**Background**

Hospital laboratories and biobanks lose staff time, and sometimes samples, when people search shelves by hand. They need a walk-in automated store with glass walls, in which a robot finds one sample tube or reagent bottle and hands it out through a hatch in a counter. It works at room temperature in a clean, occupied room. We expect to build 20 a year.

**Goals**

- Hold at least 2,200 capped tubes and 190 bottles.
- Hand out one chosen container at a time, from any place, within two minutes.
- Carry single containers of up to 0.35 kg. If stock is moved in groups, a group weighs up to 4 kg.
- Let staff walk in for service, and let anyone shut inside get out without a key.

**Constraints**

- Tubes: 18 mm diameter, 45 or 60 mm long, caps 20 mm across. Bottles: 250 ml, 62 mm diameter, 116 mm high, caps 45 mm across.
- Room bay: 2.8 m wide, 3.4 m deep with any doors shut, 2.6 m to the ceiling. A service corridor lies behind it. The floor takes anchors.
- Mass: at most 1,000 kg empty.
- Counter: 780 to 970 mm high, for standing users.
- Supply: 220 V single phase, 1.5 kW.
- A hand put into the hatch must never meet a dangerous movement. Safety distances follow ISO 13855.
- The maker builds laboratory machines from sheet, profile and machined parts. New moulds or dies are allowed only for shapes that repeat in every store. Fitters assemble on site, where no welding is possible.

## Design

**1. What the store must do**

The hard cases are 4 kg at the farthest storage place, a hand in the hatch while the robot moves, and nearly 2,400 containers in a 2.8 m bay. Sideways reach sets the robot's form.

**2. One aisle, racks two lanes deep**

One robot runs in a 400 mm aisle between two banks, each two 325 mm lanes deep, with five levels at 270 mm pitch. The left bank has two bays and the right bank one. Racks one lane deep would hold at most 45 tube trays on the left, or 1,575 tubes, which is too few. A second aisle needs a second robot.

Stock stands in 240 x 180 mm trays: 72 with 35 tubes and 36 with six bottles, so 2,520 tubes and 216 bottles. Most of the lowest level stays free. To reach an outer tray, the robot first parks the inner one there.

**3. Bring the tray to the picker**

Picking straight from the shelf would save tray moves. But forearm and gripper stand 198 mm high and need another 60 mm to lift a long tube, against 174 mm between a tube tray and the shelf edge above it. So a fork draws the tray onto the robot, and an arm above it picks one container. A tube waits in a three-place rack while the tray goes back; a bottle waits in the gripper.

**4. A fork that reaches 690 mm from a 360 mm body**

- **Stages.** Two moving stages would travel 345 mm each and overlap by 15 mm. Three travel 230 mm and overlap by 130 mm.
- **Drive.** One central pinion would lose the 358 mm rack after 179 mm. Two idler gears, 65 mm either side of centre, keep one in mesh throughout. Steel cords over 22 mm sheaves drive the two upper stages.
- **Rollers.** At full reach, 4 kg puts 4 x 9.81 x 515 / 113 = 179 N on the inner roller pair and 218 N on the outer. With the stages' weight, an outer roller carries about 180 N of its 360 N.
- **Lower stage in 42CrMo4.** That roller on aluminium gives 0.418 x √(180 x 105,000 / (3.7 x 3)) = 545 MPa, about twice the yield of 6061. The middle stage and blade are 6061.
- **Tray.** The fork enters a tunnel 146 x 38 mm under the tray. Four 10 mm feet locate the tray in shelf windows, and a 20 mm lift frees them. Sag at the far feet is estimated at 2.9 mm.

**5. Column and track**

The column is a 150 x 90 mm 6063 extrusion, open in front, with screw and rails inside. Its rail seats are milled in one set-up. A belt lift would let the platform fall if the belt broke, so a 25 x 10 ball screw lifts it. At 250 mm/s it turns at 1,500 rpm; 15.1 x 21.9 / 1,314² x 10⁷ allows 1,915 rpm.

The steel track is welded in the shop. Both rail seats are milled afterwards, because welding would pull finished seats out of line.

**6. What each axis needs and has**

Moving masses are estimates: 71 kg on the track, 35 kg on the lift, 5.4 kg on the picker.

- **Travel, 500 mm/s:** 71 x 2 m/s² = 142 N plus friction, against 480 N. The reducer shaft bears the 1,100 N peak and up to twice the belt's preload, so its 3,200 N allows at most (3,200 - 1,100) / 2 = 1,050 N a run. The preload isn't set yet; it must stay below that and still keep the belt from jumping teeth.
- **Lift:** 35.4 x 9.81 = 347 N, against 700 N. The 1.5 N m brake holds 1.5 x 2π / 0.010 = 940 N.
- **Fork:** about 40 N of friction by estimate, against 260 N at the lower stage. The blade moves at 210 mm/s.
- **Picker stroke:** 5.4 x 9.81 = 53 N, against 90 N.
- **Shoulder, elbow, wrist:** their axes are upright, so weight asks no torque. Taking 3 kg at 0.35 m, 90°/s in 0.3 s needs 1.9 N m, against 2.5 N m. Crossed-roller bearings in the 50:1 gears carry the links.
- **Grip:** 30 N on 120° jaws gives four pads 17.3 N each. At a friction of 0.3 they hold 21 N, against 3.4 N. The 1 mm lead locks itself, so a power cut drops nothing. A bottle's cap touches each pad 13.6 mm from the root of the V. From the same inner edge, pads 12 mm wide would end only 0.4 mm past that, so they are 14 mm wide, on 28 mm jaws, and end 2.4 mm past it. The caps of neighbouring tubes stay 9 mm from the jaws' sides.
- **Hatch:** 3 N m turns the beam in 3 s. At the 5 N m peak its end pushes with 5 / 0.2425 = 21 N.

**7. An open hatch that must be safe to reach into**

A shutter would add another moving edge at the hand. A beam with a nest at each end turns the container out instead, and a laser scanner watches the opening from inside.

The robot should stand 0.2 s after a hand enters. ISO 13855 gives 1,600 x 0.2 + 8 x (30 - 14) = 448 mm, so its 500 mm minimum applies; 520 mm is kept up to the last 315 mm of travel toward the hatch. There a zone switch limits both servo axes to 50 mm/s. Robot and beam are enabled in turn.

**8. Enclosure and racks**

Walls are 8 mm toughened glass in slotted 6063 profiles, with sheet panels on part of the left side. Two rear doors have magnetic locks that yield at 150 N. Shelves are 2 mm 5052; in steel they would weigh nearly 100 kg more. The fork's tip passes the outer posts by 20 mm, so the rack braces stand off on 50 mm sleeves.

There is no roof, and the arm's lead loop rises to about 2,185 mm and can come within 280 mm of the front glass. Over walls of 2,070 mm, ISO 13857 would ask for 600 mm. So a second row of panes, 440 mm high, stands in the top rails between the corner posts. It ends at 2,500 mm, where no distance is asked for.

The rear wall stands 520 mm behind the racks' base bars. It would clear the robot 200 mm nearer too, but the gap would then be too narrow to walk through.

**9. Making it at 20 a year**

- **Trays:** 2,160 a year in only two kinds justify moulding in ABS. Walls are 2 mm with 1° draft, and the tunnel's sides lean 4° so that the mould can part there.
- **Posts, rails, column:** extruded, sawn, then drilled or tapped in jigs.
- **Panels, shelves, flat plates:** laser-cut, and bent where needed. Panels and shelves have their cut edges broken before coating.
- **Arm links, saddle, bearing plates:** milled from 6061, because gears, motors and bearings need true seats.
- **Bought:** motors, gearboxes, screws, guide rails, belts, bearings, glass, drives and safety devices.

**10. Cables**

One chain lies beside the track (R90) and one rises beside the column (R75). Six axis boards ride on the platform, so only a supply and bus trunk goes to it, not six motor leads. The wrist and gripper leads cross the elbow in a standing R100 loop. About 555 mm of free lead takes ±160°, or ±288° a metre, within the cable's ±360°.

**11. Assembly and service**

1. Stand up the left wall; anchor and fit the counter and hatch.
2. Lay floor ducts, level the track, fit rails and belt drive.
3. Build the racks level by level, level them to the track, load the trays.
4. Build the column on a bench and set it on its blocks.
5. Hang the platform, then fit fork, boards, post, arm and gripper.
6. Close the glass, hang the doors, lay the cables, prove the stops, teach the trays.

The counter's fronts and backs unscrew to reach the controls and hatch drive. Jack screws retension the travel belt.

**12. Check against the brief**

- Bay: met; 2,511 of 2,800 wide over the cable duct on the left wall, 3,216 of 3,400 deep over apron and key switch, 2,500 of 2,600 high at the corner posts.
- Stock: met; 2,520 tubes and 216 bottles, for 2,200 and 190.
- Container sizes: met; pockets have 1 mm of play, and a lifted bottle takes 40 + 116 + 20 = 176 mm of the 240 mm under the next shelf's edge.
- Making: met; new moulds and dies serve only trays and extrusions, which every store has, and all welding is done in the shop.
- Mass: to be tested; estimates run from 877 to 957 kg.
- 4 kg group: roller load met at a reach of 690 mm, with 180 of 360 N; sag at full reach to be tested.
- 0.35 kg container: to be tested; 21 N of hold against 3.4 N, and a bottle's cap meets the pads 2.4 mm from their outer edge.
- Two minutes: to be tested. For an outer tray, fork 20 s, travel and lift 28 s, picking 18 s and hatch 3 s make 69 s before ramps and the slower hand-out.
- Counter: met; 875 mm, within 780 to 970.
- Supply: not shown; 1,160 W of drives and supplies at an assumed 85% is 1,365 W of 1,500 W, but with both servo axes at peak force and full speed it is (550 + 500 + 360) / 0.85 = 1,659 W. Their current limits must be lowered or their ramps staggered, and the draw measured.
- Hatch safety: not met; the stopping time must be measured, and near the hatch the arm's own drives have no safe speed limit. They need one too, at a speed worked out from that stopping time, which will slow the hand-out. The beam pushes harder nearer its hub than the 21 N at its end; its force on a trapped hand must be measured against the 140 N of ISO/TS 15066.
- Exit: not met; the doors push open from inside, but a robot stopped between the racks blocks the aisle that leads to them. A battery-backed release inside, for the travel brake alone, must let whoever is trapped push the fork in, pull the robot toward the hatch and step past it; both push and pull have to be tested, the push also with a tray half lifted, when its feet and the fork's pins lock the fork to the shelf.
- Walk-in: not met; the aisle is only 400 mm wide, and ISO 14122-2 asks for 500 mm even where people seldom walk. Aisle and side passage must both have that; the bay has room, but the fork must then reach 740 mm. At 247 mm each, today's stages would run off their inner rollers and gears, so they must be longer, and roller load and sag be worked out anew.

Weak spots: outer trays need double handling. The passage beside the left bank is 488 mm wide at the brace. There is no roof, so only the height of the glass keeps hands out from above.

The model that follows doesn't yet have the servo axes' lower current limits or staggered ramps, the arm's speed limit, the brake release, or the wider aisle and side passage with their longer fork. All of them hold up its release.

design.py (build123d, millimetres) builds the pieces and their assembly, and ends with product, the parts list, where each made piece names the folder of its shop programs. Its other words: bodies: what moves as one, the first standing still; joins: how the copies of a body hold; joints: a tree, each at 0 in the pose drawn; stops: copies that meet at the end of a range; couples: gears, screws, belts and cables; cables: drawn only; order: each copy with the way it comes from, and how far; show: about six seconds of the product at work; stands: false if it is held, hung or bolted down; mounted: what a wall, door or bench holds; yearly: how many are made in a year; spec: the ratings, loads, sizes and flows of such a product; drives: what moves each axis; tools: tool points with their payload; tolerances: datums, sizes and fits that matter, by piece. Part 1 of 7:

FILE: design.py
"""Automated sample tube and reagent store: a column robot with a telescopic fork and a SCARA picker in an aisle between racks, behind glass, with a swivel hatch in the counter.

x runs across the aisle from its centre line, y along it from the counter's front, z up from the floor.
Pieces of one station (column, platform, gripper, hatch) share that station's origin, so that they share their screw patterns.
The screws of the robot, its track and the hatch's drive are set with medium thread lock.
"""

import functools
import math
from collections import defaultdict
from contextlib import contextmanager
from itertools import product as grid
from typing import NamedTuple

from build123d import *


UP, DOWN, LEFT, RIGHT, FRONT, BACK = (0, 0, 1), (0, 0, -1), (-1, 0, 0), (1, 0, 0), (0, -1, 0), (0, 1, 0)
SIDES, HALVES = (-1, 1), (Pos(), Rot(0, 0, 180))

# ---------------------------------------------------------------- standard parts
PITCH = {2.5: 0.45, 3: 0.5, 4: 0.7, 5: 0.8, 6: 1, 8: 1.25, 10: 1.5}
CLEARANCE = {2.5: 2.9, 3: 3.4, 4: 4.5, 5: 5.5, 6: 6.6, 8: 9, 10: 11}
COUNTERBORE = {3: 6, 4: 8, 5: 10, 6: 11}
CAP_HEAD = {2.5: 4.5, 3: 5.5, 4: 7, 5: 8.5, 6: 10, 8: 13, 10: 16}
BUTTON_HEAD = {2.5: 4.7, 3: 5.7, 4: 7.6, 5: 9.5, 6: 10.5, 8: 14}
HEX_KEY = {2.5: 2, 3: 2.5, 4: 3, 5: 4, 6: 5, 8: 6, 10: 8}
SMALL_KEY = {2.5: 1.5, 3: 2, 4: 2.5, 5: 3, 6: 4, 8: 5}
SUNK_HEAD = 2.24  # times the thread
LEAD_IN, PRESS, PIN_PRESS, PIN_BAND, GLUE_GAP = 0.5, 0.01, 0.02, 0.012, 0.03
CLINCH_NUT, CLINCH_SHANK = {3: (4.2, 6.3, 1.5), 4: (5.4, 7.9, 2)}, 0.9  # hole, body, height
NUT, LOCKING_NUT_H = {3: (5.5, 2.4), 4: (7, 3.2), 6: (10, 5.2), 10: (16, 8.4)}, {3: 4, 6: 7, 10: 11.4}  # across flats and height; height with a nylon ring
SLOT_WASHER, FRAME_WASHER = (6.4, 12, 1.6), (8.4, 21, 4)  # ISO 7089 M6 and DIN 7349 M8
CAP, SUNK, BUTTON, GRUB = "Cap screw", "Countersunk screw", "Button screw", "Set screw"
STANDARD = {CAP: "ISO4762", SUNK: "ISO10642", BUTTON: "ISO7380", GRUB: "ISO4026"}


class Screws(NamedTuple):
    """A pattern of like screws: the way that their heads face, and the points where the heads bear."""
    kind: str
    d: float
    length: float
    way: tuple
    seats: list


class Guide(NamedTuple):
    """A profile rail with its block, to the catalogue's sizes."""
    width: float
    height: float
    waist: float
    pitch: float
    hole: float
    head: float
    sink: float
    top: float
    gap: float
    block_width: float
    block_length: float
    steel_length: float
    along: float
    across: float
    thread: float
    deep: float


class Motor(NamedTuple):
    """A square-flanged motor; its length leaves out the encoder and brake at its tail."""
    side: float
    length: float
    tail: float
    pitch: float
    hole: float
    flange: float  # thickness at the through holes; 0 if they are tapped
    pilot: float
    pilot_height: float
    shaft: float
    shaft_length: float


class Pulley(NamedTuple):
    pitch: float
    teeth: int
    belt: float
    land: float  # from the pitch line in to the tips of the pulley's teeth
    back: float  # from the pitch line out to the belt's back
    flange: float
    flange_thickness: float
    hub: float
    hub_length: float
    bore: float
    screw: float

    @property
    def radius(self):
        return self.pitch * self.teeth / (2 * math.pi)

    @property
    def half(self):
        return self.belt / 2 + 0.5 + self.flange_thickness


class Link(NamedTuple):
    """A link of the picker's arm: a tub along x, from its root at the origin to the axis of the joint that it drives."""
    length: float
    under: float  # height of its underside above the deck
    drop: float  # of the boss at its tip
    lid_screws: tuple
    floor_holes: tuple = ()
    lid_holes: tuple = ()
    lid_clips: tuple = ()


class Sheave(NamedTuple):
    """The right sheave of a stage of the fork, and the step in y from it to the cord's run to the piece above."""
    y: float
    z: float
    step: float

    def lane(self, level):
        """The y of the cord's run to the piece above (1) or below (-1)."""
        return self.y + level * self.step


def row(count, pitch, middle=0):
    return [middle + (k - (count - 1) / 2) * pitch for k in range(count)]


def circle(count, d, z):
    return [(d / 2 * math.cos(2 * math.pi * k / count), d / 2 * math.sin(2 * math.pi * k / count), z) for k in range(count)]


def both(value, middle=0):
    return (middle - value, middle + value)


def mid(span):
    return (span[0] + span[1]) / 2


def size(span):
    return span[1] - span[0]


def rail_holes(guide, length, middle=0):
    return row(int((length - 10) // guide.pitch) + 1, guide.pitch, middle)


GUIDE_20 = Guide(20, 17.5, 14.6, 60, 6, 9.5, 8.5, 30, 4.6, 44, 77.5, 50.5, 36, 32, 5, 6)
GUIDE_15 = Guide(15, 15, 11, 60, 4.5, 7.5, 5.3, 28, 4.3, 34, 61.4, 39.4, 26, 26, 4, 5)
GUIDE_12 = Guide(12, 8, 10, 25, 3.5, 6, 4.5, 13, 3, 27, 45.4, 32.4, 20, 20, 3, 3.5)
GUIDE_9 = Guide(9, 6.5, 7.4, 20, 3.5, 6, 3.5, 10, 2, 20, 28.9, 18.9, 10, 15, 3, 3)
SERVO = Motor(60, 85, 65, 49.5, 5.5, 7, 50, 3, 14, 30)  # 60 mm servo flange: four holes on a 70 circle
NEMA_23 = Motor(56.4, 56, 20, 47.14, 5.1, 5, 38.1, 1.6, 8, 21)
GEARED_NEMA_23 = NEMA_23._replace(length=96, shaft=12)
NEMA_17 = Motor(42.3, 20, 10, 31, 3, 0, 22, 2, 5, 16)
BRAKED_NEMA_17 = NEMA_17._replace(length=48, tail=45, shaft=8)
NEMA_11 = Motor(28, 32, 14, 23, 2.5, 0, 22, 2, 5, 20)
KEY = {12: (4, 1.5), 16: (5, 2)}  # DIN 6885, by shaft: width, and height above the shaft
KEY_PLAY, KEY_SIDE_PLAY = 0.3, 0.05  # of a hub's keyway, D10
TRAVEL_PULLEY = Pulley(5, 30, 25, 0.57, 1.1, 51, 2, 35, 8, 16, 5)  # HTD 5M
SMALL_PULLEY = Pulley(2, 20, 6, 0.25, 0.4, 16, 1, 16, 7, 5, 3)  # GT2
HATCH_PINION = Pulley(3, 20, 9, 0.38, 0.8, 24, 1, 18, 7, 8, 3)  # HTD 3M
HATCH_WHEEL = Pulley(3, 100, 9, 0.38, 0.8, 100, 1, 35, 10, 15, 5)
BEARING_625, BEARING_6002 = (5, 8.5, 16, 5), (15, 20.4, 32, 9)  # bore, inner ring, outside, width
TRAVEL_BUFFER, LIFT_BUFFER, BUFFER_H, BUFFER_STUD = (40, 8), (25, 6), 30, 10  # diameter and thread
SENSOR, SENSOR_SEAT, SENSOR_SPOT = (28, 10, 6), 3, 12  # it senses SENSOR_SPOT ahead of its screw
CHAIN_END, CHAIN_WALL, CHAIN_FLOOR = (24, 38, 22), 6, 3
CHAIN_END_HOLES = [(CHAIN_END[0] / 2, y) for y in both((CHAIN_END[1] - CHAIN_WALL) / 2)]
CLIP_BORE, CLIP_T, CLIP_W, CLIP_OFFSET, TRUNK_CLIP = 16, 1.5, 10, 15, (26, 20)  # the large clip's bore and offset
DUCTS, DUCT_WALL = {"Floor duct": (60, 20), "Slim duct": (16, 16)}, 1.2  # width and height
MOTOR_PLUG, PLUG_NOSE = (12, 10, 10), (9, 4, 6)  # width, length and height
DOWEL_D, DOWEL_L = 4, 20
IDLER_RACE, SHEAVE_RACE = 24, 7  # outside of the inner rings

# ---------------------------------------------------------------- track
TRAVEL_RANGE = (-690, 1085)
FOOT_H, FOOT_X, FOOT_T, FOOT_LUG = 24, 165, 6, 42
SLEEPER_T, SLEEPER_W = 12, 380
DRIVE_BASE_Y, SLEEPER_Y, IDLER_BASE_Y = (525, 790), (1650, 1775), (2585, 2790)
FEET_Y = (770, 1675, 2770)
ZONE_SWITCH_AT, ZONE_SWITCH, ZONE_SWITCH_FOOT, SWITCH_STRIP = (60, 980), (32, 32, 74), (64, 5), (240, 80)  # the carriage covers it from 375 to 690 toward the hatch
BED_Z = FOOT_H + SLEEPER_T
BEAM_W, BEAM_H, BEAM_WALL, BEAM_CORNER, BEAM_X, BEAM_Y = 60, 40, 4, 8, 110, (655, 2745)
TRACK_PAD_W, TRACK_PAD_H, TRACK_PAD_SEAT = 30, 14, 10
TRAVEL_RAIL_L = 2080
RAIL_Z = BED_Z + BEAM_H + TRACK_PAD_SEAT
CARRIAGE_T, CARRIAGE_W, CARRIAGE_Y = 15, 276, (1355, 1690)
CARRIAGE_Z = RAIL_Z + GUIDE_20.top
TRAVEL_BLOCKS_Y = (1400, 1600)
ANGLE_LEG, ANGLE_T = 75, 10
BELT_Z, DRIVE_Y, IDLER_Y = 79, 590, 2745
BRACKET_X, DRIVE_BRACKET_L, IDLER_BRACKET_L, IDLER_BRACKET_FOOT, BELT_TAKE_UP = 17, 110, 70, 50, 8
JACK_BLOCK, JACK_Z, JACK_X = (14, 20, 30), 20, BRACKET_X + ANGLE_T / 2
JACK_Y = IDLER_Y - IDLER_BRACKET_L / 2 - BELT_TAKE_UP - JACK_BLOCK[1] / 2
REDUCER_D, REDUCER_L, REDUCER_ADAPTER, REDUCER_PILOT, REDUCER_HOLES, REDUCER_SHAFT, REDUCER_RATIO = 60, 55, 34, 40, 36.8, 50, 10
REDUCER_X = BRACKET_X + ANGLE_T
SERVO_X = REDUCER_X + REDUCER_L + REDUCER_ADAPTER
REDUCER_MOUTH = Pos(0, 0, 5 - REDUCER_L - REDUCER_ADAPTER)
STRIKER_X, STRIKER_Y, STRIKER_BOTTOM, STRIKER_STEP = (-76, 28), (1400, 1480), 54, -32
BELT_TOP = BELT_Z + TRAVEL_PULLEY.radius + TRAVEL_PULLEY.back
BELT_UNDER = BELT_Z + TRAVEL_PULLEY.radius - TRAVEL_PULLEY.land
BELT_PLATE = (56, 80, 8)
STOP_X, STOP_W, STOP_BUFFER_Z, STOP_SENSOR_Z = -54, 50, 52, 25
STOP_FACES = (STRIKER_Y[0] + TRAVEL_RANGE[0] - BUFFER_H, STRIKER_Y[1] + TRAVEL_RANGE[1] + BUFFER_H)
CHAIN_X, CHAIN_TRAY_W, CHAIN_TRAY_H, CHAIN_TRAY_Y, SHEET_T = -166, 48, 20, (1730, 2700), 2
TRAVEL_CHAIN_R, TRAVEL_CHAIN_BEND = 90, 2160  # ten diameters of its thickest cable; the bend's centre, with the carriage as drawn
TRAVEL_CHAIN_ENDS = (Pos(CHAIN_X, 1773, BED_Z + SHEET_T) * Rot(0, 0, 90), Pos(CHAIN_X, 1592, BED_Z + SHEET_T + 2 * TRAVEL_CHAIN_R) * Rot(0, 0, 90))
CHAIN_ARM_T, CHAIN_ARM_Y, CHAIN_ARM_TOP = 3, (1580, 1618), 292


def chain_screws(end, wall, length=10):
    """Through a wall, into the chain's end link that lies at that place."""
    way = (end * Pos(DOWN)).position - end.position
    return Screws(BUTTON, 3, length, tuple(round(v) for v in way), [tuple((end * Pos(x, y, -wall)).position) for x, y in CHAIN_END_HOLES])


TRAVEL_RAIL_SCREWS = Screws(CAP, 5, 16, UP, [(0, y, GUIDE_20.height - GUIDE_20.sink) for y in rail_holes(GUIDE_20, TRAVEL_RAIL_L)])
CARRIAGE_SCREWS = Screws(CAP, 5, 20, UP, [(x + u, y + v, CARRIAGE_Z + CARRIAGE_T) for x, y, u, v in grid(both(BEAM_X), TRAVEL_BLOCKS_Y, both(GUIDE_20.across / 2), both(GUIDE_20.along / 2))])
DRIVE_BRACKET_SCREWS = Screws(CAP, 6, 20, UP, [(BRACKET_X + x, y, BED_Z + ANGLE_T) for x, y in grid((25, 60), both(43, DRIVE_Y))])
IDLER_BRACKET_SCREWS = Screws(CAP, 6, 20, UP, [(x, y, BED_Z + ANGLE_T + SLOT_WASHER[2]) for x, y in grid(both(BRACKET_X + 30), both(18, IDLER_Y))])
JACK_SCREWS = Screws(GRUB, 6, 35, FRONT, [(x, IDLER_Y - IDLER_BRACKET_L / 2 - 35, BED_Z + JACK_Z) for x in both(JACK_X)])  # their tips bear the belt's pull
REDUCER_SCREWS = Screws(SUNK, 5, 16, LEFT, [(BRACKET_X, y, z) for y, z in grid(both(REDUCER_HOLES / 2, DRIVE_Y), both(REDUCER_HOLES / 2, BELT_Z))])
TRAVEL_SERVO_SCREWS = Screws(CAP, 5, 16, RIGHT, [(SERVO_X + SERVO.flange, y, z) for y, z in grid(both(SERVO.pitch / 2, DRIVE_Y), both(SERVO.pitch / 2, BELT_Z))])
HUB_CLAMP_SCREW, HUB_SLIT = Screws(CAP, 4, 12, FRONT, [(11.5, -5, 6.5)]), (1.2, 13)  # in a clamping hub that ends on z = 0, with its slit toward +x
IDLER_SCREW = Screws(CAP, 10, 70, RIGHT, [(BRACKET_X + ANGLE_T, IDLER_Y, BELT_Z)])
STRIKER_SCREWS = Screws(SUNK, 6, 25, UP, [(x, y, CARRIAGE_Z + CARRIAGE_T) for x, y in grid((-50, 0), both(28, mid(STRIKER_Y)))])
BELT_PLATE_SCREWS = Screws(CAP, 5, 35, UP, [(x, y, CARRIAGE_Z + CARRIAGE_T) for x, y in grid(both(20), both(28, mid(STRIKER_Y)))])
STOP_SCREWS = Screws(CAP, 6, 20, UP, [(x, 30, ANGLE_T) for x in both(14)])
STOP_SENSOR_SCREW = Screws(CAP, 3, 8, FRONT, [(0, -SENSOR_SEAT, STOP_SENSOR_Z)])
STOP_PLACES = (Pos(STOP_X, STOP_FACES[0], BED_Z) * Rot(0, 0, 180), Pos(STOP_X, STOP_FACES[1], BED_Z))
CHAIN_TRAY_SCREWS = Screws(BUTTON, 4, 10, UP, [(CHAIN_X, y, BED_Z + SHEET_T) for y in both(size(CHAIN_TRAY_Y) / 2 - 10, mid(CHAIN_TRAY_Y))])
TRAVEL_CHAIN_SCREWS = (chain_screws(TRAVEL_CHAIN_ENDS[0], SHEET_T), chain_screws(TRAVEL_CHAIN_ENDS[1], CHAIN_ARM_T))
TRACK_EARTH_SCREW = Screws(BUTTON, 4, 10, UP, [(FOOT_X, 690, BED_Z + 1)])
TRUNK_CLIP_SCREW = Screws(BUTTON, 4, 8, UP, [(CHAIN_X + TRUNK_CLIP[1], mid(CHAIN_ARM_Y), CHAIN_ARM_TOP + CLIP_T)])
ZONE_SWITCH_SCREWS = Screws(CAP, 5, 16, UP, [(ZONE_SWITCH_AT[0], y, BED_Z + ZONE_SWITCH_FOOT[1]) for y in both(25, ZONE_SWITCH_AT[1])])

# ---------------------------------------------------------------- lift column: origin on the screw's axis, at the carriage's top
COLUMN = (0, 1598, CARRIAGE_Z + CARRIAGE_T)
DECK = (0, 1150, 732)
LIFT_RANGE = (-445, 685)
COLUMN_W, COLUMN_Y, COLUMN_H, COLUMN_WALL, COLUMN_LIP, COLUMN_MOUTH = 150, (-48, 42), 1680, 6, 4, 120
RAIL_PAD_Y, RAIL_PAD_W, RAIL_SHOULDER, LIFT_RAIL_X, LIFT_RAIL_L = 32, 20, 3, 49, 1340
COLUMN_COVER_W, COLUMN_COVER_T, COLUMN_CAP_T, COLUMN_PLUG = 88, 3, 6, 14
INNER_W, INNER_Y = 118, (COLUMN_Y[0] + COLUMN_LIP, RAIL_PAD_Y)  # plates inside the column
DECK_IN_COLUMN = DECK[2] - COLUMN[2]
SADDLE_Z = both(85, DECK_IN_COLUMN)
SADDLE_W, SADDLE_Y, SADDLE_CHANNEL, SADDLE_WEB = 135, (-40, RAIL_PAD_Y - GUIDE_15.top), 60, 16
LUG_X, LUG_W, LUG_FRONT = 51.5, 12, -56
LIFT_BLOCKS_Z = (SADDLE_Z[0] + 35, SADDLE_Z[1] - 35)
NUT_BRACKET_Z = (SADDLE_Z[1], SADDLE_Z[1] + 15)
BALL_SCREW_D, BALL_SCREW_LEAD, BALL_NUT_D, BALL_NUT_L, BALL_FLANGE, BALL_FLANGE_T, BALL_FLATS, BALL_HOLES = 25, 10, 40, 64, 62, 10, 48, 36  # flanged nut to DIN 69051-5
SCREW_NECK_D, SCREW_NECK_L = 20, 10  # at both ends, so that the shoulders bear on the inner rings only
JOURNAL_L, DRIVE_END_D, DRIVE_END_L, LOCK_NUT_D, LOCK_NUT_H, FOOT_JOURNAL_L = 34, 12, 20, 24, 10, 13
THRUST_FACE = NUT_BRACKET_Z[1] + LIFT_RANGE[1] + BUFFER_H  # the screw hangs from the top of the column
THRUST_Z, BEARING_CAP_T, BEARING_CAP_SIDE, BEARING_SHOULDER = (THRUST_FACE, THRUST_FACE + 25), 3, 42, 27
THRUST_TOP = THRUST_Z[1] + 0.2  # the bearings stand proud of their plate, so that the cap clamps them
THRUST_SEAT = THRUST_TOP - 2 * BEARING_6002[3]
MOTOR_PLATE_Z = (THRUST_FACE + 84, THRUST_FACE + 96)
COUPLING_D, COUPLING_Z = 34, (THRUST_FACE + 43, MOTOR_PLATE_Z[0] - 2)
COUPLING_ENDS = (Pos(), Pos(0, 0, size(COUPLING_Z)) * Rot(0, 180, 0))
FOOT_FACE = SADDLE_Z[0] + LIFT_RANGE[0] - BUFFER_H
FOOT_BOSS_D, FOOT_BOSS_TOP = 42, FOOT_FACE + 80  # it carries the lower bearing up in the saddle's channel, which keeps the screw short
FOOT_PLATE_Z, FOOT_BEARING_Z, FOOT_FLOAT = (FOOT_FACE - 15, FOOT_FACE), FOOT_BOSS_TOP - 3, 2
LIFT_RAIL_Z = FOOT_FACE + 15 + LIFT_RAIL_L / 2
LIFT_BUFFERS = [(x, -18) for x in both(45)]
GUSSET_T, GUSSET_H, GUSSET_TOE, GUSSET_HEEL = 12, 200, 15, 90
LIFT_CHAIN_X, LIFT_CHAIN_R, LIFT_CHAIN_BEND = -115, 75, 945  # eight diameters of its cable; the bend's centre, with the platform as drawn
TROUGH_W, TROUGH_T, TROUGH_LEG, TROUGH_Z = 80, 1.5, 40, (220, COLUMN_H)
TROUGH_Y = (2, LUG_FRONT + CHAIN_END[2] + 2 * LIFT_CHAIN_R + TROUGH_T)
COLUMN_CABLE_Z, COLUMN_CABLE_D, FOOT_LEAD_AT = MOTOR_PLATE_Z[1] + SERVO.length + 5, 30, (-28, COLUMN_Y[1], FOOT_FACE + 10)
LIFT_CHAIN_FIXED = Location(Plane((LIFT_CHAIN_X, TROUGH_Y[1] - TROUGH_T, 690), x_dir=UP, z_dir=FRONT))

LIFT_RAIL_SCREWS = Screws(CAP, 4, 16, FRONT, [(x, RAIL_PAD_Y - GUIDE_15.height + GUIDE_15.sink, z) for x, z in grid(both(LIFT_RAIL_X), rail_holes(GUIDE_15, LIFT_RAIL_L, LIFT_RAIL_Z))])
SADDLE_SCREWS = Screws(CAP, 4, 25, FRONT, [(x + u, SADDLE_Y[1] - 21, z + v) for x, z, u, v in grid(both(LIFT_RAIL_X), LIFT_BLOCKS_Z, both(GUIDE_15.across / 2), both(GUIDE_15.along / 2))])
NUT_BRACKET_SCREWS = Screws(CAP, 6, 20, UP, [(x, y, NUT_BRACKET_Z[1] - 7) for x, y in grid(both(LIFT_RAIL_X), (-28, -8))])
BALL_NUT_SCREWS = Screws(BUTTON, 6, 20, UP, [(x, y, NUT_BRACKET_Z[1] + BALL_FLANGE_T) for x, y in grid(both(BALL_HOLES / 2), both(BALL_HOLES / 2))])
BEARING_CAP_SCREWS = Screws(BUTTON, 4, 10, UP, [(x, y, THRUST_TOP + BEARING_CAP_T) for x, y in grid(both(15), both(15))])
LIFT_SERVO_SCREWS = Screws(CAP, 5, 16, UP, [(x, y, MOTOR_PLATE_Z[1] + SERVO.flange) for x, y in grid(both(SERVO.pitch / 2), both(SERVO.pitch / 2))])
LIFT_SENSOR_SCREWS = (Screws(CAP, 3, 8, UP, [(-SENSOR_SPOT, -32, FOOT_FACE + SENSOR_SEAT)]), Screws(CAP, 3, 8, DOWN, [(-SENSOR_SPOT, -32, THRUST_FACE - SENSOR_SEAT)]))
PLUG_Z = (COLUMN_H - COLUMN_PLUG, COLUMN_H)
INNER_DOWELS = {span: [(x, COLUMN_Y[1], mid(span)) for x in both(44)] for span in (FOOT_PLATE_Z, THRUST_Z, MOTOR_PLATE_Z)}
INNER_SCREWS = {span: Screws(CAP, 5, 20, BACK, [(x, COLUMN_Y[1], mid(span)) for x in both(52)]) for span in (*INNER_DOWELS, PLUG_Z)}
COVER_SCREWS = {span: Screws(BUTTON, 4, 10, FRONT, [(x, INNER_Y[0] - COLUMN_COVER_T, mid(span)) for x in both(36)]) for span in INNER_SCREWS}
GUSSET_SCREWS = {s: Screws(CAP, 5, 18, (s, 0, 0), [(s * (COLUMN_W / 2 + GUSSET_T), y, z) for y, z in grid(both(30), (25, 105, 180))]) for s in SIDES}
GUSSET_FOOT_SCREWS = Screws(SUNK, 6, 30, DOWN, [(x, y, -CARRIAGE_T) for x, y in grid(both((COLUMN_W + GUSSET_T) / 2), (-38, -3, 40, 76))])
CHAIN_ARM_SCREWS = Screws(BUTTON, 4, 12, LEFT, [(-COLUMN_W / 2 - GUSSET_T - CHAIN_ARM_T, -8, z) for z in (120, 140)])
TROUGH_SCREWS = Screws(BUTTON, 4, 8, LEFT, [(-COLUMN_W / 2 - TROUGH_T, 20, z) for z in row(4, 440, mid(TROUGH_Z))])
COLUMN_EARTH_SCREW = Screws(BUTTON, 4, 6, BACK, [(26, COLUMN_Y[1] + 1, 260)])
COLUMN_CLIP_SCREWS = [Screws(BUTTON, 4, 6, BACK, [(-CLIP_OFFSET, COLUMN_Y[1] + CLIP_T, z)]) for z in row(4, 380, 830)]
COLUMN_PLUG_SCREWS = (Screws(BUTTON, 5, 6, FRONT, [(-65, COLUMN_Y[0], z) for z in both(55, 1070)]), Screws(CAP, 6, 8, RIGHT, [(COLUMN_W / 2, -35, 1500)]))  # they close the threads for the transport lock
LIFT_CHAIN_SCREWS = chain_screws(LIFT_CHAIN_FIXED, TROUGH_T)

# ---------------------------------------------------------------- platform: origin at the middle of the deck's upper front edge
DECK_W, DECK_L, DECK_T = 360, 380, 8
BACK_PLATE_T, BACK_PLATE_Z, BOX_W, FRONT_COVER_Z = 12, (-140, 120), 310, (-165, -DECK_T)
BACK_WINDOW_X, CHEEK_WINDOW_Y, WINDOW_Z, WINDOW_CORNER = (68, 130), (50, 340), (-115, -35), 15
CHEEK_X, CHEEK_T, CHEEK_FRONT = 148, 10, 7
FRONT_BEAM_T, FRONT_BEAM_H, FRONT_SCREW_Z = 10, 40, -35
READER_AT, READER_SIDE, READER_L, READER_HOLES, READER_WINDOW = (108, -124), 30, 28, 20, 12
HOOD_X, HOOD_Y, HOOD_H, HOOD_T, HOOD_FOOT = (-146, 34), (215, 375), 156, 1.5, 16
RECEIVER_AT, RECEIVER, RECEIVER_PITCH, RECEIVER_FLOOR, RECEIVER_ARCH = (-66, 240), (162, 50, 44), 35, 20, (116, 6)
BOARD, BOARD_T, BOARD_CORNER, BOARD_HOLES, STANDOFF_H = (54, 72), 1.6, 2, (46, 64), 8
BOARD_PLUGS = {"bus in": (-9.5, -29.5), "bus out": (9.5, -29.5), "motor": (0, 30), "encoder": (22, 3), "brake": (13, 30), "home": (22, 15.3), "tray": (-13, 30)}
BOARD_BAYS = [(x, y) for y, x in grid(both(38, mid(HOOD_Y)), row(3, 57, mid(HOOD_X)))]
DECK_CABLE_HOLE, DECK_CABLE_D = BOARD_BAYS.pop(), 30
ON_BACK_PLATE = Location(Plane((-104, DECK_L, 86), x_dir=UP, z_dir=FRONT))  # the wrist's axis board
BOARD_PLACES = [*map(Pos, BOARD_BAYS), ON_BACK_PLATE]
CAMERA_POST_AT, CAMERA_POST_D, CAMERA_POST_H, CAMERA_Y, CAMERA_BRACKET_T = (-168, 364), 12, 668, 325, 6
CAMERA_FOOT, CAMERA_FOOT_H, CAMERA_SOCKET, HOOD_FOOT_END = 25, 195, 40, 345
CAMERA_SIDE, CAMERA_L, LENS_D, LENS_L = 27, 50, 26, 70
MOUNT_D, MOUNT_PITCH, MOUNT_L = 17, 0.75, 4  # NF lens mount, M17 x 0.75
TRAY_SENSOR_AT, TRAY_SENSOR = (-54, 206), (22, 12, 62)
DECK_LEAD_HOLES, LEAD_HOLE_D = [(-40, 80), (-85, 206)], 12
LIFT_CHAIN_MOVING = Location(Plane((LIFT_CHAIN_X, DECK_L + BACK_PLATE_T, -30), x_dir=UP, z_dir=BACK))

BACK_PLATE_SCREWS = Screws(CAP, 6, 16, FRONT, [(x, DECK_L + 7, z) for x, z in grid(both(LUG_X), (-70, -25, 25, 70))])
CHEEK_SCREWS = Screws(SUNK, 5, 25, BACK, [(x, DECK_L + BACK_PLATE_T, z) for x, z in grid(both(CHEEK_X), (-25, -75, -125))])
DECK_SCREWS = Screws(SUNK, 5, 16, UP, [(x, y, 0) for x, y in grid(both(CHEEK_X), (30, 190, 300))])
FRONT_BEAM_SCREWS = Screws(SUNK, 5, 16, UP, [(x, CHEEK_FRONT + FRONT_BEAM_T / 2, 0) for x in (-110, -37, 37, 110)])
FRONT_COVER_SCREWS = Screws(BUTTON, 4, 10, FRONT, [(x, CHEEK_FRONT - SHEET_T, FRONT_SCREW_Z) for x in row(5, CHEEK_X / 2)])
READER_SCREWS = Screws(CAP, 3, 8, FRONT, [(x, CHEEK_FRONT - SHEET_T, z) for x, z in grid(both(READER_HOLES / 2, READER_AT[0]), both(READER_HOLES / 2, READER_AT[1]))])
HOOD_SCREWS = Screws(BUTTON, 4, 8, UP, [(x, y, HOOD_T) for x, y in grid((HOOD_X[0] - 10, HOOD_X[1] + 10), both(48, mid(HOOD_Y) - 12))])
RECEIVER_SCREWS = Screws(BUTTON, 4, 10, DOWN, [(x, RECEIVER_AT[1], HOOD_H - HOOD_T) for x in both(68, RECEIVER_AT[0])])
BOARD_SCREWS = Screws(BUTTON, 3, 6, UP, [(x, y, BOARD_T) for x, y in grid(both(BOARD_HOLES[0] / 2), both(BOARD_HOLES[1] / 2))])
CAMERA_FOOT_SCREWS = Screws(CAP, 4, 20, DOWN, [(CAMERA_POST_AT[0], y, -DECK_T) for y in both(7, CAMERA_POST_AT[1])])
CAMERA_POST_SCREWS = Screws(GRUB, 5, 6, LEFT, [(CAMERA_POST_AT[0] - CAMERA_POST_D / 2 - 6, CAMERA_POST_AT[1], CAMERA_FOOT_H - z) for z in (10, 30)])
CAMERA_BRACKET_SCREW = Screws(BUTTON, 5, 16, UP, [(*CAMERA_POST_AT, CAMERA_POST_H + CAMERA_BRACKET_T)])
CAMERA_SCREWS = Screws(CAP, 3, 10, UP, [(CAMERA_POST_AT[0], y, CAMERA_POST_H + CAMERA_BRACKET_T) for y in both(9, CAMERA_Y)])
PLATFORM_CHAIN_SCREWS = chain_screws(LIFT_CHAIN_MOVING, BACK_PLATE_T, 20)
TRAY_SENSOR_SCREWS = Screws(CAP, 3, 12, DOWN, [(x, TRAY_SENSOR_AT[1], -DECK_T) for x in both(7, TRAY_SENSOR_AT[0])])

# ---------------------------------------------------------------- telescopic fork, two lanes deep: origin at its centre, on its bed
FORK_Y, FORK_L, FORK_BED_T, STAGE_STROKE = 105, 360, 15, 235  # the blade reaches 15 past the outer trays before the buffers touch
LOWER_W, MIDDLE_W, BLADE_W = 99, 120, 138
LOWER_Z, MIDDLE_Z, BLADE_Z = (8, 20), (20.5, 32.5), (33, 37)
LOWER_FLANGE_W, LOWER_FLANGE_TOP, STAGE_GAP = 7, 26, 0.5
GROOVE_DEPTH, GROOVE_H, MIDDLE_GROOVE, SLIDE_PLAY = 4, 3, 29, 0.1
TONGUE_H = GROOVE_H - SLIDE_PLAY
ROLLER_D, ROLLER_SPAN, ROLLER_RACE, ROLLER_STUD = 6, (0.2, 4.2), 4, (3, 7.5)  # its ring spans so far from the guide bar's face
ROLLERS_X, SIDE_SCREWS_X, GUIDE_SCREWS_X = (*both(62), *both(175)), (*both(72), *both(158)), (*both(52), *both(115), *both(168))  # two rollers on each side are always in their groove
BED_ROLLERS_Z, STAGE_ROLLERS_Z, ROLLER_PLAY, GROOVE_FLARE = 13, 21, 0.06, (3, 0.5)  # a groove's mouth opens over this length, by so much
GROOVE_RAMP = (6, 1)  # likewise its floor falls away, to lead the stage back in between the rollers' ends and the side screws
GUIDE_Y, FORK_GUIDE_Z, STAGE_GUIDE_Z = (LOWER_W / 2 + STAGE_GAP, MIDDLE_W / 2), (0, 16), (16.5, LOWER_FLANGE_TOP + STAGE_GAP)
SIDE_SCREW = (3, 14)  # its tip guides the stage sideways, on the floor of the groove
RACK_L, RACK_W, RACK_Z, RACK_GROOVE, MODULE, BACKLASH, MESH_PLAY = 358, 8, (8, 18), 10, 1, 0.15, 0.1
WHEEL_TEETH, PINION_TEETH, WHEEL_X, WHEEL_HUB, WHEEL_BORE, PINION_HUB, PINION_HUB_L = 114, 30, 65, 16, 8, 24, 8
WHEEL_PHASE = 1  # degrees from the top outward to a tooth, with the fork centred
WHEEL_Z = RACK_Z[0] + MODULE - WHEEL_TEETH * MODULE / 2 - MESH_PLAY
PINION_Z = WHEEL_Z - math.sqrt(((WHEEL_TEETH + PINION_TEETH) * MODULE / 2) ** 2 - WHEEL_X ** 2)
GEAR_PLATE_Y, GEAR_PLATE_W, GEAR_PLATE_Z = (5, 17), 156, (-112, -FORK_BED_T)  # it hangs from the bed, so that only milled faces set the depth of the mesh
GEAR_WINDOW, DECK_WINDOW_Y = (240, 11), (-6, 19)
SHOULDER_L, SHOULDER_THREAD, SHOULDER_HEAD = 10, 11, (13, 5.5)
ANCHOR_X, ANCHOR_D, ANCHOR_FLAT, ANCHOR_TIP, ANCHOR_SLOT, CORD_SLOT, CORD_HOLE, SLOT_CORNER = 168, 7, 2.5, 3, 8, 4, 3.2, 1.7
BED_ANCHOR_L, STAGE_ANCHOR_L = 30, 20
BLADE_ANCHOR_NOSE, BLADE_ANCHOR_FOOT = 19.5, (2.5, 10)  # its screwed foot lies beside the cord
FORK_BUFFER, BUFFER_SLOT, BUFFER_GIVE = (6.5, 10), 10, 2  # diameter and length; the other anchors meet their slots' ends only once it has given so much
CORD_D, CORD_RISE, CORD_STUD, CORD_SLEEVE = 1.2, 7, (-9, 6), (3.6, 12)  # the cords lie CORD_RISE above their stage's underside
SHEAVE_X, SHEAVE_D, SHEAVE_T, SHEAVE_RACE_Z, SHEAVE_POCKET = 163, 22, 4, (-2.5, 3), 27
LOWER_SHEAVE, MIDDLE_SHEAVE = Sheave(25, LOWER_Z[0] + CORD_RISE, SHEAVE_D / 2), Sheave(14, MIDDLE_Z[0] + CORD_RISE, -SHEAVE_D / 2)
FORK_SENSOR_AT, MAGNET = (-SENSOR_SPOT, -LOWER_SHEAVE.y), (6, 3)  # the magnet tells the sensor that the fork is centred
FORK_DOWELS, FORK_DOWEL_SINK = [(s * 162, s * 38) for s in SIDES], 2
TRAY_PINS, TRAY_PIN, TRAY_PIN_SHANK = [(s * 108.5, s * 16) for s in SIDES], (8, 3, 4.5), 5  # foot, tip and height

FORK_BED_SCREWS = Screws(CAP, 5, 16, UP, [(x, y, -7) for x, y in grid(both(130), both(38))])
FORK_GUIDE_SCREWS = Screws(SUNK, 3, 25, UP, [(x, GUIDE_Y[0] + 4.5, FORK_GUIDE_Z[1]) for x in GUIDE_SCREWS_X])
STAGE_GUIDE_SCREWS = Screws(SUNK, 3, 12, UP, [(x, GUIDE_Y[0] + 3, MIDDLE_Z[1]) for x in GUIDE_SCREWS_X])
GIB_SCREWS = Screws(SUNK, 3, 8, UP, [(x, 64.5, BLADE_Z[1]) for x in row(7, 56)])
BLADE_ANCHOR_SCREWS = Screws(SUNK, 3, 12, UP, [(x - ANCHOR_X, MIDDLE_SHEAVE.lane(1) + mid(BLADE_ANCHOR_FOOT), BLADE_Z[1]) for x in (2, 15)])
RACK_SCREWS = Screws(SUNK, 3, 6, UP, [(x, 0, LOWER_Z[1]) for x in row(5, 80)])
GEAR_PLATE_SCREWS = Screws(CAP, 5, 20, UP, [(x, GEAR_PLATE_Y[1] - 5, -7) for x in row(3, 48)])
FORK_MOTOR_SCREWS = Screws(CAP, 4, 12, BACK, [(x, GEAR_PLATE_Y[1] + NEMA_23.flange, z) for x, z in grid(both(NEMA_23.pitch / 2), both(NEMA_23.pitch / 2, PINION_Z))])
SHEAVE_SCREWS = {sheave: Screws(BUTTON, 3, 10, UP, [(s * SHEAVE_X, s * sheave.y, sheave.z + SHEAVE_RACE_Z[1]) for s in SIDES]) for sheave in (LOWER_SHEAVE, MIDDLE_SHEAVE)}
FORK_SENSOR_SCREW = Screws(CAP, 3, 8, UP, [(*FORK_SENSOR_AT, SENSOR_SEAT)])

# ---------------------------------------------------------------- picker: a SCARA arm on a post, from the platform's origin
STROKE_RANGE, SHOULDER_RANGE, ELBOW_FOLD, WRIST_RANGE = (-145, 115), (-85, 20), 160, (-100, 100)  # further to the right, the elbow would leave the aisle
POST_X, POST_W, POST_Y, POST_H, POST_WALL, POST_BACK, POST_LIP, POST_MOUTH = 98, 90, (330, DECK_L), 636, 4, 6, 3, 54
POST_COVER_W, POST_CAP_T = 28, 16
POST_INSIDE = (POST_Y[0] + POST_LIP, POST_Y[1] - POST_BACK)
SLIDER_Z, SLIDER_X, SLIDER_Y = (385, 495), (POST_X - 40, POST_X + 27), (338, POST_INSIDE[1] - GUIDE_12.top)
SLIDER_LUG_X, SLIDER_LUG_W, SLIDER_BLOCKS_Z = 20.5, 10, (410, 470)
LEAD_AT, LEAD, LEAD_NUT, LEAD_FLANGE = (POST_X - 26, mid(SLIDER_Y)), 8, (10.2, 15), (22, 3.5)
LONG_RAIL_L = 370
POST_PLUG_Z = (SLIDER_Z[1] + STROKE_RANGE[1], POST_H)
POST_BLOCK_T, POST_BLOCK_W, POST_PLAY = 12, 80, 0.6  # the blocks are screwed to the back wall; in front they clear the extrusion's tolerance and the coats
POST_BLOCK_Y, POST_COVER_Y = (POST_INSIDE[0] + POST_PLAY, POST_INSIDE[1]), (POST_Y[0] + POST_PLAY, POST_INSIDE[0] + POST_PLAY)
POST_BLOCKS_Z = (POST_BLOCK_T / 2, SLIDER_Z[0] + STROKE_RANGE[0] - POST_BLOCK_T / 2)
STROKE_RAIL_Z = SLIDER_Z[0] + STROKE_RANGE[0] + LONG_RAIL_L / 2
SLIDER_PLATE_Y, SLIDER_PLATE_W, SLIDER_PLATE_Z = (320, 328), 88, (355, 525)
POST_LEAD_AT, POST_LEAD_D = (133, 345), 6
LINK_W, LINK_H, LID_T = 70, 27, 2
LINK_WALL, LINK_FLOOR, LINK_LEAD_D, ENCODER_HOLE = 6, 5, 16, 46
TRENCH_DEPTH, TRENCH_STEP = 10, 22  # the underside is stepped down below the trench
PLUG_NOTCH, PLUG_TRENCH = (16, 45), (22, 52)  # room for a motor's plug and the bend of its lead: width, and reach from the axis
GEAR_D, GEAR_L, GEAR_HOLES, GEAR_OUTPUT, GEAR_OUTPUT_HOLES, GEAR_PILOT, WAVE, GEAR_RATIO = 55, 26, 49, 40, 26, (12, 3), (16, 12), 50  # strain wave gear of size 14
SHOULDER_LINK = Link(55, 486, 0, (18, 55))
WRIST_NOTCH = (16, 52)  # longer, as the lead rises to the plug from under the lid
LOOP_R, LOOP_TOP = 100, 650  # the wrist's and the gripper's leads cross the elbow in a standing loop
LOOP_LEAD_D, LOOP_PITCH, LOOP_CLIP, LEAD_BEND = 5, 5.5, (10, 12), 16  # their spacing in the lids' grommets; their clip's bore and offset; their fixed bends
UPPER_ARM = Link(225, SHOULDER_LINK.under - GEAR_L - LINK_FLOOR, 29, (45, 135, 225), (48,), (225,))
FOREARM = Link(170, UPPER_ARM.under - UPPER_ARM.drop - GEAR_L - LINK_FLOOR, 0, (45, 110, 170), (110,), (50,), (LOOP_R - CLIP_W / 2,))
FOREARM_TOP = FOREARM.under + LINK_H + LID_T
SHOULDER_ANGLE, ELBOW_ANGLE = -5, -113
ON_SLIDER_PLATE = Pos(POST_X, SLIDER_PLATE_Y[0]) * Rot(0, 0, -90)
AT_SHOULDER = ON_SLIDER_PLATE * Pos(SHOULDER_LINK.length, 0) * Rot(0, 0, SHOULDER_ANGLE)
AT_ELBOW = AT_SHOULDER * Pos(UPPER_ARM.length, 0) * Rot(0, 0, ELBOW_ANGLE)
GRIPPER = tuple((AT_ELBOW * Pos(FOREARM.length, 0)).position)
RAIL_12_SEAT = GUIDE_12.height - GUIDE_12.sink
BLOCK_12_HOLES = list(grid(both(GUIDE_12.along / 2), both(GUIDE_12.across / 2)))
NEMA_17_HOLES = list(grid(both(NEMA_17.pitch / 2), both(NEMA_17.pitch / 2)))

POST_SCREWS = Screws(CAP, 5, 16, FRONT, [(x, POST_INSIDE[1], z) for x, z in grid(both(14, POST_X), (45, 105))])
STROKE_RAIL_SCREWS = Screws(CAP, 3, 8, FRONT, [(POST_X, POST_INSIDE[1] - RAIL_12_SEAT, z) for z in rail_holes(GUIDE_12, LONG_RAIL_L, STROKE_RAIL_Z)])
STROKE_MOTOR_SCREWS = Screws(SUNK, 3, 12, UP, [(LEAD_AT[0] + u, LEAD_AT[1] + v, 0) for u, v in NEMA_17_HOLES])
SLIDER_SCREWS = Screws(CAP, 3, 16, FRONT, [(POST_X + u, SLIDER_Y[1] - 13, z + v) for z, (u, v) in grid(SLIDER_BLOCKS_Z, BLOCK_12_HOLES)])
LEAD_NUT_SCREWS = Screws(CAP, 3, 10, DOWN, [(x, LEAD_AT[1], SLIDER_Z[0] - LEAD_FLANGE[1]) for x in both(8, LEAD_AT[0])])
POST_BLOCK_SCREWS = Screws(SUNK, 4, 16, BACK, [(x, POST_Y[1], 0) for x in (POST_X - 2, POST_X + 28)])
POST_COVER_SCREW = Screws(SUNK, 3, 10, FRONT, [(POST_X, POST_COVER_Y[0], 0)])
POST_FIXINGS_Z = (*POST_BLOCKS_Z, mid(POST_PLUG_Z))
STROKE_SENSOR_SCREW = Screws(CAP, 3, 8, FRONT, [(POST_X + 21, POST_INSIDE[1] - SENSOR_SEAT, 580)])
STROKE_FLAG = Screws(CAP, 6, 8, BACK, [(STROKE_SENSOR_SCREW.seats[0][0], SLIDER_Y[1], STROKE_SENSOR_SCREW.seats[0][2] + SENSOR_SPOT - STROKE_RANGE[1])])  # its head is the sensor's flag
CONDUIT_SLACK = 25  # each leg of the conduit's bow is so much longer than the stroke needs
POST_CLIP_SCREWS = [Screws(BUTTON, 4, 6, RIGHT, [(POST_X + POST_W / 2 + CLIP_T, POST_INSIDE[1] - 5, z)]) for z in (280, 480)]
SLIDER_PLATE_SCREWS = Screws(CAP, 4, 16, FRONT, [(x, SLIDER_PLATE_Y[0], z) for x, z in grid(both(SLIDER_LUG_X, POST_X), (396, 472))])
HEEL_SCREWS = Screws(SUNK, 5, 20, LEFT, [(-size(SLIDER_PLATE_Y), y, SHOULDER_LINK.under + z) for y, z in grid(both(22), (6, 21))])
SHOULDER_CLIP_SCREW = Screws(BUTTON, 4, 8, BACK, [(45, LINK_W / 2 + CLIP_T, SHOULDER_LINK.under + 12)])
# At a joint: from the driving link's underside, with z pointing down.
JOINT_MOTOR_SCREWS = Screws(SUNK, 3, 8, UP, [(u, v, 0) for u, v in NEMA_17_HOLES])
GEAR_SCREWS = Screws(CAP, 3, 10, DOWN, circle(4, GEAR_HOLES, -LINK_FLOOR))
WAVE_SCREW = Screws(GRUB, 3, 5, RIGHT, [(NEMA_17.shaft / 2 + 4.5, 0, WAVE[1] / 2)])

# ---------------------------------------------------------------- gripper: origin on its centre line, at the deck's height
JAW_Y, JAW_RANGE = 15, (10, 32)  # from the centre line to the root of a finger's V
GRIPPER_W, CHEEK_PLATE_T, END_PLATE_T, GRIPPER_Z, NECK_L = 34, 3, 8, (268, 345), 46
NECK_Z = (351, FOREARM.under - GEAR_L)
GRIP_RAIL_L, WEB_Z, GRIP_MOTOR_Z, GRIP_SCREW_Z, GRIP_BELT_Y = 120, (301, 309), 326, 280, -74
GRIP_SCREW_D, GRIP_LEAD, GRIP_NUT_D, GRIP_COLLAR = 6, 1, 9, 10  # this lead locks itself, so nothing drops when the power fails
JAW_W, JAW_H, JAW_L, FINGER_T, FINGERTIP_Z = 28, 17.5, 24, 4, 226
VEE_FLANK, VEE_ROOT, PAD, PAD_OUT = 30, 3, (14, 1, 18), 9  # a V of 120 degrees centres tubes and bottle caps; a pad's middle lies PAD_OUT along its flank
VEE_DEPTH = JAW_W / 2 * math.tan(math.radians(VEE_FLANK))
JAW_TOP = WEB_Z[0] - GUIDE_9.top
JAW_BLOCK = 13.5  # from the finger's inner face to the middle of its block
GRIP_RANGE = tuple(y - JAW_Y for y in JAW_RANGE)

NECK_SCREWS = Screws(CAP, 3, 20, DOWN, [(y, x, z) for x, y, z in circle(6, GEAR_OUTPUT_HOLES, NECK_Z[0] + 3)])

NECK_SIDE_SCREWS = {s: Screws(SUNK, 3, 10, (s, 0, 0), [(s * (GRIPPER_W / 2 + CHEEK_PLATE_T), y, mid(NECK_Z)) for y in both(17)]) for s in SIDES}
WEB_SIDE_SCREWS = {s: Screws(SUNK, 3, 10, (s, 0, 0), [(s * (GRIPPER_W / 2 + CHEEK_PLATE_T), y, mid(WEB_Z)) for y in both(40)]) for s in SIDES}
END_PLATE_SCREWS = {s: Screws(SUNK, 3, 16, (0, s, 0), [(x, s * (GRIP_RAIL_L / 2 + END_PLATE_T), mid(WEB_Z)) for x in both(11)]) for s in SIDES}
GRIP_RAIL_SCREWS = Screws(CAP, 3, 8, DOWN, [(0, y, WEB_Z[0] - GUIDE_9.height + GUIDE_9.sink) for y in rail_holes(GUIDE_9, GRIP_RAIL_L)])
GRIP_MOTOR_SCREWS = Screws(CAP, 2.5, 12, FRONT, [(x, -GRIP_RAIL_L / 2 - END_PLATE_T, z) for x, z in grid(both(NEMA_11.pitch / 2), both(NEMA_11.pitch / 2, GRIP_MOTOR_Z))])
JAW_SCREWS = Screws(CAP, 3, 20, DOWN, [(x, y, JAW_TOP - JAW_H) for x, y in grid(both(GUIDE_9.across / 2), both(GUIDE_9.along / 2, JAW_BLOCK))])

# ---------------------------------------------------------------- racks, trays and stock
AISLE, LANE, PROFILE, RACK_H = 400, 325, 30, 1545
RACK_BASE_W, RACK_FEET_X, RACK_TIES_Z = 50, (-275, 50, 275), (70, 810, 1350)  # both lanes of a bank stand on common bars with levelling feet, and are bolted together
BRACE_LEG, BRACE_T, BRACE_END, BRACE_GAUGE = 25, 3, 12, 14  # a stock angle; its holes lie so far from its ends and its heel
BRACE_SPACER = (25, 50)  # diameter and length; in the outer lane the fork's blade reaches out past the posts, and the brace stands clear of it
LEVEL_PITCH, LEVEL_COUNT, TOP_LEVEL = 270, 5, 1395
LEVELS = [TOP_LEVEL - k * LEVEL_PITCH for k in range(LEVEL_COUNT)]
FRAMES_Y = (575, 1615, 2455)
LONG_BAY, SHORT_BAY = FRAMES_Y[1] - FRAMES_Y[0], FRAMES_Y[2] - FRAMES_Y[1]
CROSS_RAIL_LENGTH, SHELF_EDGE, SHELF_HOLES = LANE - 2 * PROFILE, 30, (100, 6)
SLOT, KEY_HOLE, CORE_THREAD_L = 8, {6: 11.5, 8: 15}, 22
TRAY, TRAY_WALL, TRAY_DRAFT, TRAY_CORNER, TRAY_PITCH, TUNNEL = (240, 180), 2, 1, 6, 190, (146, 38)
TRAY_FILLET, RIB_TIP, RIB_DRAFT, CUP_ROOT, SOCKET_WALL, TUNNEL_LEAN, TUNNEL_CORNER = TRAY_WALL / 2, 1, 0.6, 1.5, 1.2, 4, 3
HEEL = 1  # the bevel at the foot of a tube or bottle
TRAY_X = (AISLE / 2 + 125, AISLE / 2 + 490)
TUBE_TRAY_H, TUBE_POCKETS, TUBE_PITCH, TUBE_D, TUBE_CAP, SHORT_TUBE, LONG_TUBE = 66, (7, 5), (31, 32), 18, (20, 10), 45, 60
BOTTLE_TRAY_H, BOTTLE_POCKETS, BOTTLE_PITCH, BOTTLE_D, BOTTLE_BODY, BOTTLE_NECK, BOTTLE_CAP = 60, (3, 2), (72, 80), 62, 84, (38, 112), (45, 18)
POCKET_PLAY, POCKET_ENTRY, POCKET_FLOOR = 1, 3, TUNNEL[1] + TRAY_WALL
TRAY_FOOT_X, TRAY_FOOT_Y, TRAY_FOOT_L, TRAY_FOOT_H, TRAY_FOOT_TAPER, TRAY_PLAY = 80, 77, 24, 10, 8, 0.3  # four tapered feet find windows in the shelf
POST_CAP_H, RACK_POSTS_X = 3, both((LANE - PROFILE) / 2)
BRACE_RUN = Vector(0, SHORT_BAY, RACK_TIES_Z[-1] - RACK_TIES_Z[0])
FORK_GAP, FETCHED = 2, (-TRAY_X[0], mid(FRAMES_Y[:2]) - TRAY_PITCH, TOP_LEVEL + SHEET_T)  # the tray that the robot works on
PICKED = (-TUBE_PITCH[0], 2 * TUBE_PITCH[1])  # and the pocket
RACK_JOINTS = [(0, 0, level - PROFILE / 2) for level in LEVELS]

RACK_BASE_SCREWS = Screws(SUNK, 6, 30, DOWN, [(x + u, 0, FOOT_H) for x, u in grid(both(LANE / 2), RACK_POSTS_X)])
SHELF_SCREWS = {bay: Screws(BUTTON, 3, 6, UP, [(x, y, SHEET_T) for x, y in grid(both(SHELF_HOLES[0]), both(bay / 2 - SHELF_HOLES[1]))]) for bay in (LONG_BAY, SHORT_BAY)}

# ---------------------------------------------------------------- counter and hatch
COUNTER_X, COUNTER_D, COUNTER_H, FRONT_LIP, REAR_LIP = (-1408, 988), 393, 875, 15, 30
HATCH = (-72, 200, 843)
HATCH_W, HATCH_H, APRON_BOW, APRON_CUT_BACK, NOTCH_W = 464, 237, 100, 43, 176
FLANGE = 40  # of the bulkheads
SEAMS = (COUNTER_X[0] + FLANGE / 2, -877, HATCH[0] - HATCH_W / 2, HATCH[0] + HATCH_W / 2, 509, COUNTER_X[1] - FLANGE / 2)
PANEL_GAP, PANEL_HOLE_X, PANEL_HOLES_Z, LIP_HOLE_Z, KICK = 2, 10, (60, 420, 780), 857, 12
FRONTS_X = list(zip((COUNTER_X[0], *SEAMS[1:-1]), (*SEAMS[1:-1], COUNTER_X[1])))
TOPS_X, HATCH_X = ((COUNTER_X[0], SEAMS[2]), (SEAMS[3], COUNTER_X[1])), SEAMS[2:4]
BOW_ANGLE, BOW_RADIUS, BOW_TAB = 48, 275, 22
BULKHEAD_CABLES, BULKHEAD_CABLE_D = [(300, 120), (300, 720)], 50
SILL_Y, SILL_SIDE, SILL_FLOOR = 10, 15, 2
HATCH_PLATE_X, HATCH_PLATE_Y, HATCH_PLATE_T = (-HATCH_W / 2 - FLANGE / 2 + SHEET_T, HATCH_W / 2 - FLANGE / 2), (-192, 150), 10
APRON_HOLES = [(-192, -182), (192, -182), (-178, -83), (-40, -83), (98, -83), (-180, 102)]
APRON_SPACER = (8, COUNTER_H - SHEET_T - HATCH[2])
SLEW_BORE, SLEW_PITCH, SLEW_D, SLEW_H, SLEW_INNER_HOLES, SLEW_OUTER_HOLES, SLEW_SINK, SLEW_RELIEF = 35, 66, 95, 15, 45, 83, 4.4, 72
SWIVEL, SWIVEL_Z, NEST_Y = (75, 485, 25), 49, 205
HUB_D, HUB_T, HUB_NECK, HUB_PILOT, HUB_PILOT_H, HUB_STEP, HUB_END, HUB_FLAT = 90, 12, 58, 20, 4, 7, -46, 1
BOTTLE_SEAT, SEAT_ENTRY, NEST, NEST_CORNER = (64, 8), 4, (32, 48, 14), 5
NEST_BORE, NEST_BOSS, NEST_DROP, STAR_T, STAR_HOLE = 21, 27, 12, 1.5, 14  # for tubes of 16 to 20
NEST_TOP = SWIVEL_Z + SWIVEL[2] - BOTTLE_SEAT[1] - STAR_T
HATCH_MOTOR_X, HATCH_BELT_Z, HATCH_STANDOFF, HATCH_TAKE_UP, HATCH_FLAG_R = 148, -26.5, 35, 6, 41
HATCH_MOTOR_Z = -HATCH_PLATE_T - HATCH_STANDOFF
SCREEN_AT, SCREEN, SCREEN_BODY, SCREEN_HOLES = (333, 724), (272, 190, 6), (240, 158, 45), (256, 174)
PANEL_PARTS_X, RESET_X, STOP_BUTTON_Z, ISOLATOR_Z, INLET_Z, PANEL_HOLE = 600, 680, 760, 640, 90, 22  # 22 mm panel holes to IEC 60947-5-1
PANEL_PARTS = {"Stop button": (PANEL_PARTS_X, STOP_BUTTON_Z), "Reset button": (RESET_X, STOP_BUTTON_Z), "Isolator": (PANEL_PARTS_X, ISOLATOR_Z), "Mains inlet": (PANEL_PARTS_X, INLET_Z)}
BACK_Y = COUNTER_D - SHEET_T
DIN_AT, DIN_L, DIN_W, DIN_H, DIN_T = (740, 620), 380, 35, 7.5, 1  # EN 60715 top hat rail
DIN_UNITS = {"Leakage breaker": ([570], 36, 85, 70), "Contactor": ([618, 666], 45, 80, 90), "Safety controller": ([719], 45, 100, 110), "Logic supply": ([770], 40, 90, 100),
             "Motor supply": ([831], 63, 125, 115), "Terminal row": ([897], 52, 55, 48)}  # places in x, width, height, depth
WALL_UNITS = {"Mains filter": (50, 110, 45), "Servo drive": (45, 170, 160), "Controller": (200, 150, 60)}  # width, height, depth
WALL_PLACES = [("Mains filter", 590, 330), ("Servo drive", 720, 330), ("Servo drive", 820, 330), ("Controller", 330, 330)]
CONTROL_CABLE_AT = (230, 120)
ON_CONTROL_PLATE = Pos(300, BACK_Y, 620) * Rot(90, 0, 0)  # the hatch's axis board
VENT, VENT_PITCH, VENT_COUNT, VENTS_Z = (60, 6), 24, 14, (130, 770)

FRONT_SCREWS = Screws(BUTTON, 4, 8, FRONT, [(x, 0, z) for x, z in grid(both(PANEL_HOLE_X), PANEL_HOLES_Z)])  # on each bulkhead
BACK_SCREWS = Screws(BUTTON, 4, 8, BACK, [(x, COUNTER_D, z) for x, z in grid(both(PANEL_HOLE_X), (PANEL_HOLES_Z[0], PANEL_HOLES_Z[-1]))])
LIP_SCREWS = BACK_SCREWS._replace(seats=[(x, COUNTER_D, LIP_HOLE_Z) for x in both(PANEL_HOLE_X)])
HATCH_PLATE_SCREWS = {s: Screws(BUTTON, 5, 12, (s, 0, 0), [(x + s * SHEET_T, y, -HATCH_PLATE_T / 2) for y in (-150, 0, 120)]) for s, x in zip(SIDES, HATCH_PLATE_X)}
APRON_SCREWS = Screws(BUTTON, 4, 40, UP, [(x, y, COUNTER_H - HATCH[2]) for x, y in APRON_HOLES])
SLEW_SCREWS = Screws(CAP, 4, 20, UP, circle(8, SLEW_OUTER_HOLES, SLEW_H - SLEW_SINK))
HUB_SCREWS = Screws(CAP, 4, 20, DOWN, circle(8, SLEW_INNER_HOLES, SLEW_SINK))
SWIVEL_SCREWS = Screws(CAP, 5, 20, DOWN, [(x, y, SWIVEL_Z - HUB_T) for x, y in grid(both(26), both(26))])
NEST_SCREWS = Screws(SUNK, 3, 10, DOWN, [(0, y + v, SWIVEL_Z) for y, v in grid(both(NEST_Y), both(19))])
HATCH_MOTOR_HOLES = list(grid(both(NEMA_23.pitch / 2, HATCH_MOTOR_X), both(NEMA_23.pitch / 2)))
HATCH_MOTOR_SCREWS = Screws(CAP, 4, 12, DOWN, [(x, y, HATCH_MOTOR_Z - NEMA_23.flange) for x, y in HATCH_MOTOR_HOLES])
HATCH_STANDOFF_SCREWS = Screws(CAP, 4, 16, UP, [(x, y, 0) for x, y in HATCH_MOTOR_HOLES])
HATCH_SENSOR_SCREW = Screws(CAP, 3, 8, DOWN, [(-HATCH_FLAG_R, -SENSOR_SPOT, -HATCH_PLATE_T - SENSOR_SEAT)])
HATCH_FLAGS = Screws(BUTTON, 6, 10, DOWN, [(x, 0, -HATCH_WHEEL.half) for x in both(HATCH_FLAG_R)])  # in the large pulley: a head lies under the sensor at each end of the turn
SCREEN_SCREWS = Screws(BUTTON, 3, 6, BACK, [(x, SHEET_T, z) for x, z in grid(both(SCREEN_HOLES[0] / 2, SCREEN_AT[0]), both(SCREEN_HOLES[1] / 2, SCREEN_AT[1]))])
